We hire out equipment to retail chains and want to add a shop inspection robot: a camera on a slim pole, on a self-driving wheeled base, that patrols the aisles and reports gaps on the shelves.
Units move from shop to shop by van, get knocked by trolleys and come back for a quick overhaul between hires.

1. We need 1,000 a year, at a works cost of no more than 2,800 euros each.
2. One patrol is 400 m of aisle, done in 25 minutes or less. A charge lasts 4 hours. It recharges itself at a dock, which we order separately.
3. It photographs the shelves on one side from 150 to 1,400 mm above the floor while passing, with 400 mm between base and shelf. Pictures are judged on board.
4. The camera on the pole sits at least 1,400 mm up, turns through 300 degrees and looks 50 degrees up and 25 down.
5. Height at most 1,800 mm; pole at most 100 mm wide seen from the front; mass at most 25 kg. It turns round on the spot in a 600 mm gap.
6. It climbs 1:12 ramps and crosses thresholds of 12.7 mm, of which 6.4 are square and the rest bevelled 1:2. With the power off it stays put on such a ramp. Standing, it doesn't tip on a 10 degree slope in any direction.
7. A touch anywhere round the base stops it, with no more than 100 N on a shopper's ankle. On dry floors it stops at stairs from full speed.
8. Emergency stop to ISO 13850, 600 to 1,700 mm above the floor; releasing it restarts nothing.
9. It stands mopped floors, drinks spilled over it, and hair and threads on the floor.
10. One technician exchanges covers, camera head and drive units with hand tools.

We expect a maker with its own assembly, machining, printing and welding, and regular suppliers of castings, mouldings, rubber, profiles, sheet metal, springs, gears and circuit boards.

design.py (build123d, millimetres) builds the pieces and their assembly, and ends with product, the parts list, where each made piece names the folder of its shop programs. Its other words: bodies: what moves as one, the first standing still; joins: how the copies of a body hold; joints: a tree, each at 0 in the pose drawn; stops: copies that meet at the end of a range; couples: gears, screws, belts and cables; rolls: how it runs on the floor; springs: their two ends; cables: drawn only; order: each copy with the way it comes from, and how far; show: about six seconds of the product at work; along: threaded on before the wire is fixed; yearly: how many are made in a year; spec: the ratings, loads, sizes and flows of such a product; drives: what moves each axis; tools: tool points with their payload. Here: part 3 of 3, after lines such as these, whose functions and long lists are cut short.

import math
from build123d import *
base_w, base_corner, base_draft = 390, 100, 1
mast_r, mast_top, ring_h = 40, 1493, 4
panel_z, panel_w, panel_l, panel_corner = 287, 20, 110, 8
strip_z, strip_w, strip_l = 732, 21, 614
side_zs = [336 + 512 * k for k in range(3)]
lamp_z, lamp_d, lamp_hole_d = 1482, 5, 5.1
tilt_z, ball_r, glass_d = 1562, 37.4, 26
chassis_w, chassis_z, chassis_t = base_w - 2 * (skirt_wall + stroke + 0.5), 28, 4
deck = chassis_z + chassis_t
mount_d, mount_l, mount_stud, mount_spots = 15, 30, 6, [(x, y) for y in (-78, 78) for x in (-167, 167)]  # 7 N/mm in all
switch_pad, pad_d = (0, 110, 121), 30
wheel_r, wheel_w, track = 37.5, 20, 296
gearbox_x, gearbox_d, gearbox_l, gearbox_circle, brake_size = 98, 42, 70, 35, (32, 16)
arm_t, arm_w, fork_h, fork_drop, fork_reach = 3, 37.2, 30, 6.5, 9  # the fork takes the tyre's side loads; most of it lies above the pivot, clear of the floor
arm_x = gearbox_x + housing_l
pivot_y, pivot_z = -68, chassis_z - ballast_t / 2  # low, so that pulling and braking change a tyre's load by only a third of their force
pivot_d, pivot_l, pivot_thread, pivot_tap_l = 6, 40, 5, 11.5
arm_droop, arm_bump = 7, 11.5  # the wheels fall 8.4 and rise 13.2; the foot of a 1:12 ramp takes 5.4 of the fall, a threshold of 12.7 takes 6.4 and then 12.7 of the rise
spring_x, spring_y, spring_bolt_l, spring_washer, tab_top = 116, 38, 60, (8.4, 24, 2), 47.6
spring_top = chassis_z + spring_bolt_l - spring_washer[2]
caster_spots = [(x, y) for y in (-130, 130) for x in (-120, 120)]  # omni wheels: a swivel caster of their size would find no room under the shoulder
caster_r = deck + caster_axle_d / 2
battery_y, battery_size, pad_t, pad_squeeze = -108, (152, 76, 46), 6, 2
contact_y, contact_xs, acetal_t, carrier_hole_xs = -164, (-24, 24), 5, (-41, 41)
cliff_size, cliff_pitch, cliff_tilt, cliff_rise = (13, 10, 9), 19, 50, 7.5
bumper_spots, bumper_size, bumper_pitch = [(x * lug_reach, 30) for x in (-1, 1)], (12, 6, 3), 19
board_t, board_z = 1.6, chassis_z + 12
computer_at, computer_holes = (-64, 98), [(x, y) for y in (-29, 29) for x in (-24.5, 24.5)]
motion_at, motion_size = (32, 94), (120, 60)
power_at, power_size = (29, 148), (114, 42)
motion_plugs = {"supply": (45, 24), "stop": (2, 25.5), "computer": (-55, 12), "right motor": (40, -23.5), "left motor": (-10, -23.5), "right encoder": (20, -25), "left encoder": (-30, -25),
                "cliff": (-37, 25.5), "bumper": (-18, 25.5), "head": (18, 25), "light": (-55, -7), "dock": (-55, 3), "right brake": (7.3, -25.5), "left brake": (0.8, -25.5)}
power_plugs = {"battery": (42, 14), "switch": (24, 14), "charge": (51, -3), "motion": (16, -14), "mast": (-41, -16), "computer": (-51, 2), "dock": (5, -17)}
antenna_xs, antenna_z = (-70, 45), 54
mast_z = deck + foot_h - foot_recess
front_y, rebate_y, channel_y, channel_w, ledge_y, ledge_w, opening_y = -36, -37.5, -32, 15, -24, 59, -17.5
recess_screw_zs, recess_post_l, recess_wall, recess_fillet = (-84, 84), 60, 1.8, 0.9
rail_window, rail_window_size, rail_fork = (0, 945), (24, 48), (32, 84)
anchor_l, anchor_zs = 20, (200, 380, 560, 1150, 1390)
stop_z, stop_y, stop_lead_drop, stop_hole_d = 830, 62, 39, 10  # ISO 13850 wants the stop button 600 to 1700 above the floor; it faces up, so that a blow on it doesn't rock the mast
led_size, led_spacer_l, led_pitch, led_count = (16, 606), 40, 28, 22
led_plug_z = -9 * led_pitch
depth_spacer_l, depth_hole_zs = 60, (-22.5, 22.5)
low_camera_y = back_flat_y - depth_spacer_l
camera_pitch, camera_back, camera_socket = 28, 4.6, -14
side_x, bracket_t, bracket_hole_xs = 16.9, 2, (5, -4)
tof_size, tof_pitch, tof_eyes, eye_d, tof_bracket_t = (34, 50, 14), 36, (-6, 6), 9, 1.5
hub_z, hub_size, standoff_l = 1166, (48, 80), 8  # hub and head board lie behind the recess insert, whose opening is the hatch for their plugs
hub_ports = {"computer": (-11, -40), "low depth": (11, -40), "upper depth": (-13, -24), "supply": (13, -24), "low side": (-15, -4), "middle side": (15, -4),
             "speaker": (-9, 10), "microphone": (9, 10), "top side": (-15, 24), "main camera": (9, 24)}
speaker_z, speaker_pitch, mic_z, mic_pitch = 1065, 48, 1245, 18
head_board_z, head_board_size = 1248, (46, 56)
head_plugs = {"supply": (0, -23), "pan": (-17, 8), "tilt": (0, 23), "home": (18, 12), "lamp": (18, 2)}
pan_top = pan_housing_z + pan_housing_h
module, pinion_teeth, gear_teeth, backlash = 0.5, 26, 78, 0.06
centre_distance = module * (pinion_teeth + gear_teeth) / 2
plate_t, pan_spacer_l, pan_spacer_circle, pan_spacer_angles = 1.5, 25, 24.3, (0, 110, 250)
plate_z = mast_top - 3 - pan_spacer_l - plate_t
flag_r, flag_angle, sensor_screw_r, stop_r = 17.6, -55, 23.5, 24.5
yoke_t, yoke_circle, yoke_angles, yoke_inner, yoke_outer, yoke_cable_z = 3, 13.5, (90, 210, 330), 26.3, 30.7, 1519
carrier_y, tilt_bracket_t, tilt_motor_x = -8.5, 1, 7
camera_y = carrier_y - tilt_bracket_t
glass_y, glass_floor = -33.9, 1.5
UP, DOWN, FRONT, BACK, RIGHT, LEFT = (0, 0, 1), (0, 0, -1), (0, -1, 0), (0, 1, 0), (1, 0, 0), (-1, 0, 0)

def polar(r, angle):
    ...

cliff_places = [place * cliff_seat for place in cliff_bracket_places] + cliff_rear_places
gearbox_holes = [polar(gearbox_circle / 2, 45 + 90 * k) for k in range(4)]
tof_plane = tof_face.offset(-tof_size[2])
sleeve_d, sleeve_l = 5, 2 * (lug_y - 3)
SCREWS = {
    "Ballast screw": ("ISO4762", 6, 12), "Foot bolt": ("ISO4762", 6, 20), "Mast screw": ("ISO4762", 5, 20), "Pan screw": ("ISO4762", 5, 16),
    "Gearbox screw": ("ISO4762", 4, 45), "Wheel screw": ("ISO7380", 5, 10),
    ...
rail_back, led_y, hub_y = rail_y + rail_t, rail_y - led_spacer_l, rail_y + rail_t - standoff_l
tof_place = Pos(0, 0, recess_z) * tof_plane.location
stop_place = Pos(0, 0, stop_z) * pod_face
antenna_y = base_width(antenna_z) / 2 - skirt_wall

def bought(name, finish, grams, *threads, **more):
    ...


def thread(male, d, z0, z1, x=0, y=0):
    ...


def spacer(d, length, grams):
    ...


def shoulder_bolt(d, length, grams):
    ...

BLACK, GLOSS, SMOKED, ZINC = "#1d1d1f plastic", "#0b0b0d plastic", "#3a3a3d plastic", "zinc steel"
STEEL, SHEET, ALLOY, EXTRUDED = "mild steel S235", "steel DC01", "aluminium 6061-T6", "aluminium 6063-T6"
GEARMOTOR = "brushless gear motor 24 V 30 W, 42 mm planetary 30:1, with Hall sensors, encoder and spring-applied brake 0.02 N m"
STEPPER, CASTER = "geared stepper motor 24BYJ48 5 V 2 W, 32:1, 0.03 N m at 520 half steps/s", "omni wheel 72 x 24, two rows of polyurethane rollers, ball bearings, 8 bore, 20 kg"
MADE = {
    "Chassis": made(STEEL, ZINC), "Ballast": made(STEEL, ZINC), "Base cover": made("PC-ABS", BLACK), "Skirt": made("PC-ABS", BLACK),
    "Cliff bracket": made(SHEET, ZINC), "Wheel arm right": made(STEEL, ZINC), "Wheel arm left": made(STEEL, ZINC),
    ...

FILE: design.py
STANDARD = {
    **{name: f"{standard} {'' if standard == 'TAPPING' else 'M'}{d}x{length}" for name, (standard, d, length) in SCREWS.items()},
    "Cover insert": "INSERT M4x8", "Recess nut": "INSERT M4x8", "Shell insert": "INSERT M3x6", "Bumper magnet": "MAGNET 5x3", "Contact nut": "ISO10511 M4",
    "Axle set screw": "ISO4026 M4x5", "Pinion set screw": "ISO4026 M3x4", "Contact washer": "DIN137 M4", "Foot dowel": "ISO2338 5x12", "Stop pin": "ISO2338 3x10",
    "Clinch nut": "CLINCH M3", "Pan stepper nut": "ISO4032 M2.5", "Sensor nut": "ISO4032 M2", "Tilt stepper nut": "ISO4032 M2",
    "Board standoff": "STANDOFF M3x12", "Rail anchor": f"STANDOFF M3x{anchor_l}", "Computer standoff": "STANDOFF M2.5x12", "Rail standoff": "STANDOFF M3x8",
    "Wheel bearing outer": "BEARING 6001", "Wheel bearing inner": "BEARING 6001", "Pan bearing outer": "BEARING 6804", "Pan bearing inner": "BEARING 6804"}

BOUGHT = {
    "Recess post": spacer(4, recess_post_l, 21), "LED spacer": spacer(3, led_spacer_l, 8), "Depth spacer": spacer(3, depth_spacer_l, 13), "Pan spacer": spacer(3, pan_spacer_l, 5),
    "Pivot bolt": shoulder_bolt(pivot_d, pivot_l, 13), "Spring bolt": shoulder_bolt(8, spring_bolt_l, 31),
    "Rubber mount": bought("rubber bobbin mount 15 x 30, 45 Shore A, M4 male-female", "black rubber", 11, thread(True, 4, 0, -mount_stud), thread(False, 4, mount_l, mount_l - 5)),
    "Grommet": bought("oblong grommet for a 24 x 48 opening in 1.5 sheet", "black rubber", 1, material="rubber NBR"),
    "Antenna": bought("self-adhesive wireless antenna 2.4 and 5 GHz", "black plastic", 2),
    "Stop button": bought("emergency stop switch 16 mm, latching, two normally closed contacts, 30 V 3 A", "red plastic", 18, thread(True, 16, 0, -12)),
    "Main switch": bought("latching push switch 16 mm, 36 V 10 A", "black plastic", 14, thread(True, 16, 0, -12)),
    "Panel nut": bought("panel nut M16 x 1", "nickel", 3, thread(False, 16, 0, 3)),
    "Pivot bush": bought("flanged plain bush 6 x 8 x 4", "dark grey plastic", 0.2, material="acetal (POM)"),
    "Housing circlip": bought("circlip DIN 472 28 x 1.2", "blackened steel", 2, material="spring steel", flexible=True),
    "Axle circlip": bought("circlip DIN 471 12 x 1", "blackened steel", 0.5, material="spring steel", flexible=True),
    "Shell sleeve": bought(f"distance sleeve 3.2 x {sleeve_d} x {sleeve_l}", "aluminium", 1.3, material=ALLOY),
    "Wheel washer": bought("washer ISO 7093 5.3 x 15", ZINC, 1.5, material=STEEL),
    "Spring washer": bought("washer ISO 7093 8.4 x 24", ZINC, 6, material=STEEL),
    "Friction washer": bought("self-adhesive felt washer 13 x 17 x 1.5", "black felt", 0.05, material="felt"),
    "Wave washer": bought("wave spring washer 20 x 24, 1.6 high when free", "blackened steel", 0.3, material="spring steel", flexible=True),
    "Spindle nut": bought("thin hexagon nut M18 x 1, 24 across flats", "nickel", 8, thread(False, 18, 0, 4), material="brass C360"),
    "Gearmotor": bought(GEARMOTOR, "steel", 670, *[thread(False, 4, 0, -11, *hole) for hole in gearbox_holes]), "Gearmotor shaft": bought(GEARMOTOR, "steel", 11),
    "Caster sleeve": bought(CASTER, "steel", 20), "Caster wheel": bought(CASTER, "dark grey rubber", 90),
    "Battery": bought("lithium-ion battery pack 25.2 V 10 Ah, 7S2P, with protection board and thermistor", "#2457a8 plastic", 1200),
    "Ring terminal": bought("crimp ring terminal M4", "tin", 0.8, material="copper"),
    "Cliff sensor": bought("infrared time-of-flight cliff sensor 5 V 0.1 W, beam 4 degrees, open collector that conducts at a drop", "black plastic", 3),
    "Bumper switch": bought("linear Hall sensor, flange mount, 3.3 V 0.02 W", "black plastic", 2),
    "Thermal pad": bought("self-adhesive thermal pad 20 x 20 x 2.5", "grey rubber", 2.5, material="silicone"),
    "Computer": bought("AI computer board 5 V 12 W, 6 TOPS, with wireless module", "green plastic", 55),
    "Low depth camera": bought("USB stereo depth camera module for building in, 5 V 2 W", "dark grey paint", 30, *[thread(False, 3, 0, 7, 0, y) for y in depth_hole_zs]),
    "Upper depth camera": bought("USB time-of-flight depth camera, 100 x 75 degrees, 5 V 2 W", "dark grey paint", 35, *[thread(False, 3, 0, 7, 0, k * tof_pitch / 2) for k in (-1, 1)]),
    "Side camera": bought("USB camera module 4 MP, 32 x 32, M12 lens, 5 V 1 W", "black plastic", 14),
    "Main camera": bought("USB camera module 8 MP, 30 frames/s, 32 x 32, M12 lens, 5 V 1.2 W", "black plastic", 18),
    "Side glass": bought("coated glass window 18 x 1", "smoked glass", 0.6, material="glass"), "Lens glass": bought("coated glass window 26 x 1", "smoked glass", 1.3, material="glass"),
    "USB hub": bought("powered USB 3 hub board, 8 ports, 12 V 1 W", "green plastic", 22),
    "Speaker": bought("USB speaker module 5 V 2 W", "black plastic", 18), "Microphone": bought("USB microphone module 5 V 0.1 W", "black plastic", 3),
    "Status lamp": bought("flat-top indicator lamp 5 mm, 5 V 0.05 W", "light grey plastic", 0.3),
    "Home sensor": bought("slotted optical sensor 5 V 0.1 W", "black plastic", 1),
    "Pan stepper": bought(STEPPER, "steel", 27), "Pan stepper shaft": bought(STEPPER, "brass", 2),
    "Tilt stepper": bought(STEPPER, "steel", 27), "Tilt stepper shaft": bought(STEPPER, "brass", 2)}


def some(name, *numbers):
    return [f"{name}-{n}" for n in numbers]


def first(name, count):
    return some(name, *range(1, count + 1))


def share(name, unit, count=1):
    """The copies that belong to one of several like units, which are counted from 1."""
    return some(name, *range((unit - 1) * count + 1, unit * count + 1))


def put(names, way=None, travel=60):
    return {"put": [names] if isinstance(names, str) else names, **({"from": list(way), "travel": travel} if way else {})}


def hinge(name, on, moves, point, axis, **more):
    return {"name": name, "type": "hinge", "on": on, "moves": moves, "at": list(point), "axis": list(axis), **more}


WHEELS = [(1, 1, "right"), (2, -1, "left")]
CASTERS = list(enumerate(caster_spots, 1))

def wheel_unit_steps(n, side, hand):
    outward, inward = (side, 0, 0), (-side, 0, 0)
    bearing = lambda k: some("Wheel bearing outer", k) + some("Wheel bearing inner", k)
    return [
        {"group": f"{hand} wheel", "steps": [put(f"Wheel hub-{n}"), {"put": [f"Tyre-{n}"], "in_place": "poured"}]},
        {"group": f"{hand} axle", "steps": [  # the press bears on the inner rings only
            put(f"Axle-{n}"), put(bearing(2 * n - 1), outward), put(f"Bearing spacer-{n}", outward), put(bearing(2 * n), outward), put(f"Axle circlip-{n}", outward)]},
        {"group": f"{hand} drive", "steps": [
            put(f"Bearing housing-{n}"), put(f"@{hand} axle", inward, 80), put(f"Housing circlip-{n}", inward),
            put([f"Gearmotor-{n}", f"Gearmotor shaft-{n}"], inward), put(f"Axle set screw-{n}", UP), put(f"Wheel arm {hand}-1", outward),
            put(share("Gearbox screw", n, 4), outward), put(f"Pivot bush-{2 * n - 1}", outward), put(f"Pivot bush-{2 * n}", inward),
            put(f"@{hand} wheel", outward), put(f"Wheel washer-{n}", outward), put(f"Wheel screw-{n}", outward)]},
        put(f"Droop stop-{n}", UP), put(f"@{hand} drive", UP, 100), put(f"Pivot bolt-{n}", outward, 100),
        put(f"Spring-{n}", UP), put(f"Bump stop-{n}", UP), put(f"Spring washer-{n}", UP), put(f"Spring bolt-{n}", UP, 80)]


def caster_steps(n):
    return [{"group": f"caster {n}", "steps": [put(f"Caster axle-{n}"), put([f"Caster sleeve-{n}", f"Caster wheel-{n}"], RIGHT)]}, put(f"@caster {n}", UP, 80), put(share("Caster screw", n, 2), DOWN)]


def front_cliff_steps(n, place):
    way = tuple(Plane(place).z_dir)
    return [{"group": f"cliff sensor {n}", "steps": [put(f"Cliff bracket-{n}"), put(f"Cliff sensor-{n}", way), put(share("Cliff screw", n, 2), way)]},
            put(f"@cliff sensor {n}", UP), put(share("Cliff bracket screw", n, 2), UP)]


def side_camera_steps(n):
    return [put(f"Camera bracket-{n}", FRONT), put(share("Rail screw", n, 2), FRONT), put(f"Side camera-{n}", RIGHT), put(share("Camera screw", n, 4), RIGHT)]


tof_normal, stop_way, pinion_screw_way = tuple(tof_plane.z_dir), tuple(Plane(stop_place).z_dir), (*polar(1, 180 + 180 / pinion_teeth), 0)
ORDER = [
    put("Chassis-1"), put(first("Board standoff", 8) + first("Computer standoff", 4), DOWN), put("Ballast-1", DOWN), put(first("Ballast screw", 4), UP),
    *[step for unit in WHEELS for step in wheel_unit_steps(*unit)], *[step for n, _ in CASTERS for step in caster_steps(n)],
    {"group": "contacts", "steps": [put("Contact carrier-1"), put(first("Charging contact", 2), DOWN), put(first("Ring terminal", 2), UP),
                                    put(first("Contact washer", 2), UP), put(first("Contact nut", 2), UP)]},
    put("@contacts", DOWN), put(first("Carrier screw", 2), DOWN),
    *[step for n, place in enumerate(cliff_places[:4], 1) for step in front_cliff_steps(n, place)],
    put(some("Cliff sensor", 5, 6, 7, 8) + first("Bumper switch", 2), UP), put(some("Cliff screw", *range(9, 17)) + first("Switch screw", 4), UP), put(first("Rubber mount", 4), UP),
    put("Heat spreader-1", UP), put(first("Spreader screw", 2), UP), put("Thermal pad-1", UP), put(["Computer-1", "Motion board-1", "Power board-1"], UP),
    put(first("Computer screw", 4) + first("Board screw", 8), UP),
    {"group": "rail", "steps": [
        put("Sensor rail-1"), put(first("Rail standoff", 8) + first("Clinch nut", 11), BACK), put(some("Clinch nut", *range(12, 16)) + first("Rail anchor", 7) + ["Grommet-1"], FRONT),
        *[step for n in (1, 2, 3) for step in side_camera_steps(n)], put(["Speaker-1", "Microphone-1"], BACK),
        put(some("Rail screw", *range(7, 11)), BACK), put(["USB hub-1", "Head board-1"], FRONT), put(first("Rail board screw", 8), FRONT),
        put(first("LED spacer", 5), FRONT), put("LED board-1", FRONT), put(some("Rail board screw", *range(9, 14)), FRONT)]},
    {"group": "mast", "steps": [put("Mast foot-1"), put(first("Foot dowel", 2), DOWN), put("Mast-1", UP), put(first("Mast screw", 4), DOWN), put("@rail", UP, mast_top),
                                put(first("Anchor screw", 5), BACK)]},
    put("@mast", UP, 80), put(first("Foot bolt", 4), UP),
    put("Battery frame-1", UP), put("Battery-1", UP), put("Battery pad-1", UP), put("Battery strap-1", UP), put(first("Strap screw", 4), UP),
    {"group": "skirt", "steps": [put("Skirt-1"), put(first("Bumper magnet", 2), UP), put(first("Antenna", 2), FRONT, 10)]},
    put("@skirt", UP, mast_top), put(first("Skirt screw", 4), UP),
    {"group": "cover", "steps": [put("Base cover-1"), put(first("Cover insert", 6), DOWN), put("Main switch-1", UP), put("Panel nut-2", DOWN)]},
    put("@cover", UP, mast_top), put(first("Cover screw", 6), DOWN), put("Neck collar-1", UP, mast_top),
    {"group": "stop", "steps": [put("Stop pod-1"), put("Stop button-1", stop_way), {"put": ["Panel nut-1"], "path": [[-30 * v for v in stop_way], [0, -50, 0]]}]},
    put("@stop", BACK), put(first("Pod screw", 2), BACK),
    {"group": "low depth camera", "steps": [put("Low depth camera-1"), put(first("Depth spacer", 2), BACK), put("Low gasket-1", FRONT)]},
    put("@low depth camera", FRONT, 80), put(first("Depth screw", 2), BACK), put(["Light diffuser-1", "Low panel-1"], FRONT, 80), {"put": ["Status lamp-1"], "path": [[0, 12, 0], [0, 0, 40]]},
    put(first("Side bezel", 3), RIGHT), put(first("Side glass", 3), RIGHT),
    {"group": "pan motor", "steps": [
        put("Motor plate-1"), put(["Pan stepper-1", "Pan stepper shaft-1"], DOWN), put(first("Pan stepper screw", 2), DOWN), put(first("Pan stepper nut", 2), UP), put("Pinion-1", UP),
        put("Pinion set screw-1", pinion_screw_way), put("Home sensor-1", UP), put("Sensor screw-1", UP), put("Sensor nut-1", DOWN)]},
    {"group": "pan drive", "steps": [
        put("Pan housing-1"), put("Stop pin-1", UP), put(["Pan bearing outer-1", "Pan bearing inner-1"], UP),
        put(["Pan bearing outer-2", "Pan bearing inner-2"], DOWN), put("Spindle-1", UP), put("Wave washer-1", DOWN), put("Pan gear-1", DOWN), put("Spindle nut-1", DOWN),
        put(first("Pan spacer", 3), DOWN), put("@pan motor", DOWN), put(first("Plate screw", 3), DOWN)]},
    put("Ring-1", UP), put("@pan drive", UP, 80), put(first("Pan screw", 4), UP), put("Yoke-1", UP), put(first("Yoke screw", 3), UP), put(first("Shell sleeve", 2), UP, 20),
    put("Friction washer-1", LEFT, 15), put("Friction washer-2", RIGHT, 15),
    {"group": "tilt motor", "steps": [put("Tilt bracket-1"), put(["Tilt stepper-1", "Tilt stepper shaft-1"], LEFT), put(first("Tilt stepper screw", 2), LEFT),
                                      put(first("Tilt stepper nut", 2), RIGHT)]},
    {"group": "ball", "steps": [
        put("Ball front-1"), put("Lens glass-1", FRONT), put("Main camera-1", BACK), put("@tilt motor", BACK), put(first("Lens screw", 4), BACK),
        put("Ball rear-1", BACK), put(first("Ball screw", 2), BACK)]},
    put("@ball", UP, 80), put("Drive pin-1", RIGHT), put("Trunnion bush-1", LEFT), put("Trunnion screw-1", RIGHT), put("Trunnion screw-2", LEFT),
    {"group": "face", "steps": [put("Head front-1"), put(first("Shell insert", 2), BACK)]},
    put("@face", FRONT, 90), put("Head rear-1", BACK, 90), put(first("Shell screw", 2), BACK, 80),
    # The head's leads hang down the mast and are plugged in through the recess, which is closed last
    {"group": "upper depth camera", "steps": [put("Depth bracket-1"), put("Upper depth camera-1", tof_normal), put(some("Rail screw", 11, 12), [-v for v in tof_normal]),
                                              put("Window gasket-1", tof_normal)]},
    {"group": "recess", "steps": [put("Recess insert-1"), put(first("Recess nut", 2), BACK), put("Recess window-1", tof_normal), put("@upper depth camera", BACK), put(first("Recess post", 2), BACK)]},
    put("@recess", FRONT, 80), put(first("Recess screw", 2), BACK, 90)]

BODIES = {"base": ["Chassis-1"]}
JOINTS, STOPS, SPRINGS = [], [], []
JOINS = [
    *[[name, "Chassis-1", "press"] for name in first("Board standoff", 8) + first("Computer standoff", 4)],
    *[[name, "Sensor rail-1", "press"] for name in first("Rail standoff", 8) + first("Rail anchor", 7) + first("Clinch nut", 15)], *[[name, "Mast foot-1", "press"] for name in first("Foot dowel", 2)],
    *[[name, "Base cover-1", "press"] for name in first("Cover insert", 6)], *[[name, "Recess insert-1", "press"] for name in first("Recess nut", 2)],
    *[[name, "Head front-1", "press"] for name in first("Shell insert", 2)], *[[name, "Skirt-1", "glue"] for name in first("Antenna", 2) + first("Bumper magnet", 2)],
    *[[name, "Mast-1", "glue"] for name in first("Side bezel", 3) + ["Low panel-1", "Status lamp-1"]], *[[f"Side glass-{n}", f"Side bezel-{n}", "glue"] for n in (1, 2, 3)],
    ["Light diffuser-1", "Mast-1", "snap"], ["Recess window-1", "Recess insert-1", "glue"], ["Lens glass-1", "Ball front-1", "glue"],
    ["Battery pad-1", "Battery strap-1", "glue"], ["Stop pin-1", "Pan housing-1", "press"],
    *[[name, "Pan housing-1", "press"] for name in first("Pan bearing outer", 2)],
    ["Thermal pad-1", "Heat spreader-1", "glue"], ["Neck collar-1", "Mast-1", "press"], ["Window gasket-1", "Upper depth camera-1", "glue"],
    ["Low gasket-1", "Low depth camera-1", "glue"], *[[name, "Yoke-1", "glue"] for name in first("Friction washer", 2)]]

for n, side, hand in WHEELS:
    arm, wheel = f"{hand} arm", f"{hand} wheel"
    BODIES[arm] = [f"Wheel arm {hand}-1", *share("Pivot bush", n, 2), *share("Wheel bearing outer", n, 2), *share("Gearbox screw", n, 4),
                   *[f"{name}-{n}" for name in ("Bearing housing", "Housing circlip", "Gearmotor")]]
    BODIES[wheel] = [*share("Wheel bearing inner", n, 2),
                     *[f"{name}-{n}" for name in ("Axle", "Bearing spacer", "Axle circlip", "Gearmotor shaft", "Axle set screw", "Wheel hub", "Tyre", "Wheel washer", "Wheel screw")]]
    JOINTS += [hinge(f"{hand} suspension", "base", arm, (side * (arm_x + arm_t - arm_w / 2), pivot_y, pivot_z), RIGHT, range=[-arm_droop, arm_bump], lifted=True),
               hinge(wheel, arm, wheel, (side * track / 2, 0, wheel_r), RIGHT)]
    STOPS += [{"joint": f"{hand} suspension", "at": angle, "between": [f"Wheel arm {hand}-1", f"{stop}-{n}"]} for angle, stop in ((-arm_droop, "Droop stop"), (arm_bump, "Bump stop"))]
    SPRINGS += [{"copy": f"Spring-{n}", "from": [arm, [side * spring_x, spring_y, tab_top]], "to": ["base", [side * spring_x, spring_y, spring_top]]}]
    JOINS += [[f"Tyre-{n}", f"Wheel hub-{n}", "overmould"], [f"Housing circlip-{n}", f"Bearing housing-{n}", "snap"], [f"Axle circlip-{n}", f"Axle-{n}", "snap"],
              *[[f"{stop}-{n}", f"Spring bolt-{n}", "press"] for stop in ("Bump stop", "Droop stop")],
              *[[name, f"Wheel arm {hand}-1", "press"] for name in share("Pivot bush", n, 2)],
              *[[name, f"Axle-{n}", "press"] for name in share("Wheel bearing inner", n, 2)]]

for n, (x, y) in CASTERS:
    BODIES[f"caster wheel {n}"] = [f"Caster wheel-{n}"]
    JOINTS += [hinge(f"caster wheel {n}", "base", f"caster wheel {n}", (x, y, caster_r), RIGHT)]

BODIES["head"] = [*first("Pan bearing inner", 2), *first("Yoke screw", 3), *first("Shell insert", 2), *first("Shell sleeve", 2), *first("Shell screw", 2), *first("Trunnion screw", 2),
                  *first("Friction washer", 2), "Spindle-1", "Wave washer-1", "Pan gear-1", "Spindle nut-1", "Yoke-1", "Head front-1", "Head rear-1", "Drive pin-1", "Trunnion bush-1", "Tilt stepper shaft-1"]
BODIES["pinion"] = ["Pinion-1", "Pinion set screw-1", "Pan stepper shaft-1"]
BODIES["ball"] = ["Ball front-1", "Ball rear-1", "Lens glass-1", "Main camera-1", "Tilt bracket-1", "Tilt stepper-1",
                  *first("Ball screw", 2), *first("Lens screw", 4), *first("Tilt stepper screw", 2), *first("Tilt stepper nut", 2)]
JOINTS += [hinge("pan", "base", "head", (0, 0, pan_top - 8), UP, range=[-170, 170]), hinge("pan pinion", "base", "pinion", (-centre_distance, 0, plate_z), UP),
           hinge("tilt", "head", "ball", (0, 0, tilt_z), LEFT, range=[-30, 60])]


def lead(d, *corners, finish="black rubber"):
    """A cable along straight runs, bent round each corner. A corner that is not on the base has its body's name in front."""
    bodies = [c[0] if isinstance(c[0], str) else "base" for c in corners]
    points = [Vector(*c[-3:]) for c in corners]
    runs = [b - a for a, b in zip(points, points[1:])]
    through = [[bodies[0], points[0], runs[0].normalized()]]
    for body, point, before, after in zip(bodies[1:], points[1:], runs, runs[1:]):
        reach = 3.3 * d * math.tan(math.radians(before.get_angle(after)) / 2)
        through += [[body, point - before.normalized() * reach, before.normalized()], [body, point + after.normalized() * reach, after.normalized()]]
    through.append([bodies[-1], points[-1], runs[-1].normalized()])
    return {"d": d, "finish": finish, "through": [[body, [round(v, 2) for v in point], [round(v, 3) for v in way]] for body, point, way in through]}


def motion(plug, shift=0.0):
    return motion_at[0] + motion_plugs[plug][0] + shift, motion_at[1] + motion_plugs[plug][1]


def power(plug, shift=0.0):
    return power_at[0] + power_plugs[plug][0] + shift, power_at[1] + power_plugs[plug][1]


def down_to(spot, z):
    """The last two corners of a cable that comes down from z onto a plug in the base."""
    return (*spot, z), (*spot, board_z + board_t + 1)


def up_from(spot, z):
    return down_to(spot, z)[::-1]


def into_head_board(plug, y):
    x, z = head_plugs[plug]
    return (x, y, head_board_z + z), (x, hub_y - board_t - 1, head_board_z + z)


def into_hub(port, y=None):
    """Back from y onto a socket on the hub's face, or up into one at its lower edge."""
    x, z, face = hub_ports[port][0], hub_z + hub_ports[port][1], hub_y - board_t
    return ((x, face - 1.6, z - 40), (x, face - 1.6, z)) if y is None else ((x, y, z), (x, face - 4, z))


def past_battery(x, y, z):
    """From y along the battery's side, and over the gearmotor, which rises with its wheel."""
    return (x, y, z), (x, -60, z), (x, -24, z + 22), (x, 30, z + 22)


def rear_channel(x, y, lane):
    """Up through the mast foot and the rail's fork, to a lane behind the rail."""
    return (x, y, mast_z + 12), (1.4 * x, 25, mast_z + 66), (lane, 25, mast_z + 130)


def through_window(lane, x, rise, y):
    """From a lane behind the rail to its front."""
    z = rail_window[1] + rise
    return (lane, 25, z - 70), (x, 25, z - 16), (x, y, z + 16)


def through_head(y):
    """From inside the ball through the hollow trunnion, down the yoke's arm, and down the spindle."""
    return ("head", -35.3, y, tilt_z), ("head", -35.3, y, yoke_cable_z), ("head", 2, y, yoke_cable_z), (2, y, plate_z - 3)


def cliff_lead(place):
    """From a sensor's back round the omni wheel to the motion board; the two sensors of a corner share a pin."""
    start, bend = (tuple((place * Pos(0, 0, cliff_size[2] + rise)).position) for rise in (0, 8))
    x, y = (math.copysign(1, v) for v in start[:2])
    outer = abs(start[0]) > caster_spots[-1][0]
    way = {(-1, False): [*past_battery(x * 88, -135, 54), (x * 88, 78, 70)], (-1, True): [(x * 142, -88, 52), *past_battery(x * 92, -76, 54), (x * 92, 82, 70)],
           (1, False): [(x * 95, 138, 50), (x * 92, 126, 67)], (1, True): [(x * 141, 112, 50), (x * 141, 87, 50), (x * 96, 87, 67)]}[y, outer]
    return lead(1.4, start, bend, *way, *down_to(motion("cliff", 3 * x + y), way[-1][2]))


def bumper_lead(x, y):
    """Flat on the chassis, until it is out of the way of the skirt's magnet."""
    side, z = math.copysign(1, x), deck + bumper_size[2] / 2
    return lead(1.4, (x - side * bumper_size[1] / 2, y, z), (side * 165, y, z), (side * 165, 56, z), (side * 140, 68, 44), (side * 96, 74, 64), *down_to(motion("bumper", side), 64))


header_x, header_top, wireless = computer_at[0] + 24.5, board_z + board_t + 8.5, (computer_at[0] - 14, computer_at[1] - 18, board_z + board_t + 2.5)
motor_socket_x, motor_z, socket_x = gearbox_x - gearbox_l + 8, wheel_r + gearbox_d / 2 + 2, side_x + 0.2
stop_tags = {x: tuple((stop_place * Pos(x, -3, -31)).position) for x in (-3, 3)}
tof_socket = (tof_place * Pos(-tof_size[0] / 2, -10, 6)).position

# Supply rails
#   Battery 25.2 V, 10 Ah -> 10 A fuse -> main switch -> 24 V rail on the power board. The charging contacts feed the battery through a 5 A fuse, a 20 milliohm shunt and a diode.
#   24 V rail -> 5 V 3 A converter -> computer; -> 12 V 3 A converter -> USB hub, which gives 5 V to six cameras, speaker and microphone; -> motion board.
#   Motion board: 5 V 2 A for light strip, encoders, Hall and cliff sensors; 12 V for the gate drive; 3.3 V for controller, buffers, inertial sensor and bumper; 0.25 A fuse -> stop button.
#   Drive rail, 24 V 8 A, with a 30 V clamp: behind a soft-start transistor and a relay on the motion board; -> 1 A fuse -> head lead. Brakes: behind the transistor and a 0.5 A fuse.
#   No two supply plugs on a board are of one type and size.
# Starting and stopping
#   The relay closes dead: a bleeder keeps its supply side at 0 V, and its own rest contact keeps the transistor shut until it has settled. The rail then rises over 7 ms, at 1 A.
#   One contact of the stop button drops the relay, the other shuts the transistor; either cuts all four motors and both brakes' coils. The controller reads button, relay and drive rail.
#   The relay holds itself, so it stays open when the button is let go, until staff reset the robot. It also drops when the controller's watchdog pulses cease.
# Drivers and inputs
#   Wheel motors, 1.3 A rated and 3.4 A peak: one three-phase DRV8312 each, limited to 4 A, by the phase leads. Brakes, 24 V 2 W: one low-side transistor for both, by the brake leads.
#   Hall sensors and encoders, by the encoder leads: each line has a pull-up, a filter and a Schmitt buffer that bears 5 V and gives 3.3 V.
#   Pan and tilt steppers, 5 V 0.2 A a phase, 512 and 228 half steps/s at full speed: eight transistors on the head board, which also reads the home sensor and lights the status lamp.
#   Docking: the contacts' voltage and the charging current go from the power board to two analogue inputs, by the dock lead. They show that the robot has landed, and when it is full.
#   The controller limits the robot to 0.3 m/s forward and 0.2 m/s backward. It starts, and brakes backward, at 1.5 m/s2; a pair of casters lifts at 2.2.
# The leads from the base are tied to the rail at its slots, those from the head hang free; ties and plug housings are left out
CABLES = [
    lead(5, (66, battery_y + battery_size[1] / 2, 64), (66, -54, 64), (66, -22, 88), (66, 68, 88), (101, 104, 66), (101, 140, 64), *down_to(power("battery"), 64)),
    *[lead(2, (x, contact_y + 7.5, chassis_z + 7), (x, contact_y + 7.5, z), (70, contact_y + 7.5, z), *past_battery(83, -146, z), (83, 70, z + 14), *down_to(power("charge", shift), z + 8), finish=finish)
      for x, z, shift, finish in ((contact_xs[0], 58, 1.5, "red plastic"), (contact_xs[1], 55, -1.5, "black rubber"))],
    # The main switch's leads lie in a loop, so that they follow the shell, and the cover lifts far enough for a hand to unplug them
    *[lead(2.4, (x, switch_pad[1], switch_pad[2] - 31), (x, switch_pad[1], 79 + x / 2), (70 + x, 110 - x, 79 + x / 2), (70 + x, 142 + x, 74), *down_to(power("switch", x), 72), finish="red plastic")
      for x in (-3, 3)],
    *[lead(2, *up_from(motion("stop", x / 1.5), 60), (19 + x / 2, 80, 60), (17 + x / 2, 50, 64), (17 + x / 2, 34, 65), (x / 2, 2, 67), (x / 2, -3, 74), *rear_channel(x / 2, -3, 2 * x),
           (2 * x, 25, stop_z - stop_lead_drop - 12), (x, 25, stop_z - stop_lead_drop), (x, tag[1], stop_z - stop_lead_drop), tag, finish="yellow plastic") for x, tag in stop_tags.items()],
    lead(3.5, *up_from(power("motion"), 62), *down_to(motion("supply"), 62)),
    lead(3, *up_from(power("computer"), 62), (header_x, 116, 62), (header_x, 116, header_top)),
    lead(2, *up_from(motion("computer"), 58), (header_x, 98, 58), (header_x, 98, header_top)),
    lead(1.8, *up_from(power("dock"), 56), (-12, 127, 56), *down_to(motion("dock"), 56)),
    lead(1.2, (wireless[0] - 2, *wireless[1:]), (wireless[0] - 2, wireless[1], 60), (antenna_xs[0] - 8, 158, 60), (antenna_xs[0] - 8, 168, antenna_z), (antenna_xs[0] - 8, antenna_y - 0.8, antenna_z)),
    lead(1.2, (wireless[0] + 2, *wireless[1:]), (wireless[0] + 2, wireless[1], 72), (20, 152, 72), (antenna_xs[1] - 8, 168, antenna_z), (antenna_xs[1] - 8, antenna_y - 0.8, antenna_z)),
    *[lead(d, (f"{hand} arm", side * motor_socket_x, y, motor_z), (f"{hand} arm", side * x, y, motor_z), (side * x, 48, z), *down_to(motion(f"{hand} {plug}"), z))
      for _, side, hand in WHEELS for plug, d, x, y, z in (("motor", 3.5, 78, -5, 77), ("encoder", 2.5, 73, 0.5, 72), ("brake", 1.8, 68, 5, 82))],
    *map(cliff_lead, cliff_places), *[bumper_lead(*spot) for spot in bumper_spots],
    lead(4.5, (computer_at[0] + 18, computer_at[1] + 54.5, 45), (computer_at[0] + 18, 168, 45), (computer_at[0] + 18, 168, 77), (-18, 100, 77), (-15, 66, 63), (-8, 4, 63),
         *rear_channel(-8, 4, -13), *through_window(-13, -7, -8, 7), (-11, 7, 1040), *into_hub("computer"), finish="#2457a8 plastic"),
    lead(3, *up_from(power("mast"), 60), (-8, 70, 60), (-8, 52, 58), (-3, 9, 59), (-3, 9, mast_z + 12), (-4, 31, mast_z + 60), (15, 30, mast_z + 140), (15, 25, 300), *through_window(15, 8, -10, 9), (21, 4, 1040), (21, -8, 1100), *into_hub("supply", -8)),
    lead(3.5, *up_from(motion("head"), 75), (22, 98, 75), (11, 66, 63), (8, 4, 62), *rear_channel(8, 4, 11), *through_window(11, 3, -6, 6), (-8, -3, 1000), (-28, -5, 1070), (-28, -5, 1180), (-28, -9, 1215),
         *into_head_board("supply", -9)),
    lead(2.5, *up_from(motion("light"), 56), (-18, 54, 54), (-16, 34, 54), (-6, 22, 54), (-6, -7, 56), (-6, -7, 118), (-22, -2, 200), (-22, -2, 430), (0, -2, strip_z + led_plug_z), (0, led_y + 1, strip_z + led_plug_z)),
    lead(3.5, (0, low_camera_y, panel_z + 36), (0, -4, panel_z + 36), (9, -2, 430), (9, -2, 1030), *into_hub("low depth")),
    lead(2.5, (socket_x, camera_socket, side_zs[0]), (-15, camera_socket, side_zs[0]), (-15, camera_socket, 400), (-19, -8, 1000), (-20, -5.5, 1100), (-20, -5.5, 1145), *into_hub("low side", -5.5)),
    lead(2.5, (socket_x, camera_socket, side_zs[1]), (6, camera_socket, side_zs[1]), (6, camera_socket, 900), (26, -5.5, 1000), (26, -5.5, 1140), *into_hub("middle side", -5.5)),
    lead(2.5, (socket_x, camera_socket, side_zs[2]), (-24, camera_socket, side_zs[2]), (-24, -9, 1300), (-24, -5.5, 1215), *into_hub("top side", -5.5)),
    # The upper depth camera's lead hangs in a loop, so that the recess insert is held aside while it is unplugged
    lead(3, tuple(tof_socket), (-28, tof_socket.Y, tof_socket.Z), (-28, -13, 1060), (-6, -13, 1060), *into_hub("upper depth", -10)),
    lead(2, (-6, 25, speaker_z - 20), (-6, 25, 955), (-6, 11, 955), (-6, 11, 985), (-25, 2, 1050), (-25, 2, 1120), (-23, -3, 1160), *into_hub("speaker", -3)),
    lead(2, (5.5, 20.8, mic_z - 5.5), (5.5, 20.8, 1225), (15.5, 23, 1190), (15.5, 23, 1020), (6, 25, 985), (6, 25, 955), (6, 11, 955), (6, 11, 985), (26, 6, 1050), (27, 0, 1160), *into_hub("microphone", -3)),
    lead(2, ("ball", camera_socket, camera_y - 0.2, tilt_z), ("ball", camera_socket - 0.5, -1.2, tilt_z), *through_head(-1.2), (5, -6, 1440), (9, -6, 1400), *into_hub("main camera", -6)),
    lead(1.8, ("ball", tilt_motor_x - 16, 21, tilt_z), ("ball", -15.5, 21, tilt_z), ("ball", -15.5, 1.2, tilt_z), *through_head(1.2), (0, 1, 1440), (-7, -4, 1400), (-7, -4, 1280),
         *into_head_board("tilt", -4), finish="yellow plastic"),
    lead(1.8, (-5.5, 0, plate_z - 16), (-5.5, 0, 1438), (-17, -5, 1410), *into_head_board("pan", -5), finish="yellow plastic"),
    lead(1.4, (*polar(flag_r - 3.3, flag_angle), plate_z + 4), (*polar(7, flag_angle), plate_z + 4), (*polar(7, flag_angle), 1445), (12, -8, 1410), (12, -8, 1320), *into_head_board("home", -4)),
    lead(1.4, (0, front_y + 1.7, lamp_z), (0, front_y + 1.7, 1456), (8, -20, 1430), (8, -20, 1335), (22, -8, 1300), (22, -4, 1262), *into_head_board("lamp", -4))]

product = {
    "name": "Shop inspection robot",
    "yearly": 1000,
    "pieces": {**{name: {"folder": name.lower().replace(" ", "_"), **piece} for name, piece in MADE.items()}, **{name: {"bought": size} for name, size in STANDARD.items()}, **BOUGHT},
    "bodies": BODIES,
    "joins": JOINS,
    "joints": JOINTS,
    "stops": STOPS,
    "springs": SPRINGS,
    "couples": [{"follows": "pan pinion", "drive": "pan", "ratio": -gear_teeth / pinion_teeth, "between": ["Pinion-1", "Pan gear-1"]}],
    "drives": [
        *[{"joint": f"{hand} wheel", "by": [f"Gearmotor-{n}", f"Gearmotor shaft-{n}"], "rated": 1.5, "peak": 4, "speed": 458, "brake": True} for n, _, hand in WHEELS],
        {"joint": "pan", "by": ["Pan stepper-1", "Pan stepper shaft-1"], "rated": 0.08, "peak": 0.09, "speed": 30},
        {"joint": "tilt", "by": ["Tilt stepper-1", "Tilt stepper shaft-1"], "rated": 0.03, "peak": 0.034, "speed": 40}],
    "tools": [{"on": "Main camera-1", "at": [0, glass_y, tilt_z], "payload_kg": 0}],
    "rolls": {"along": list(FRONT), "wheels": [*[[f"{hand} wheel", f"Tyre-{n}"] for n, _, hand in WHEELS], *[[f"caster wheel {n}", f"Caster wheel-{n}"] for n, _ in CASTERS]]},
    "cables": CABLES,
    "order": ORDER,
    "show": [{"light": True, "seconds": 0.3}, {"move": {"roll": 300, "pan": 45}, "seconds": 1.5}, {"move": {"pan": 90, "tilt": -30}, "seconds": 1.5}, {"move": {"tilt": 45}, "seconds": 2},
             {"move": {"pan": 30, "tilt": 0, "roll": 700}, "seconds": 2}],
    "spec": {"size": [base_w, base_w, tilt_z + mast_r], "grams": 19000, "volts": 25.2, "watts": 49, "run_hours": 4}}
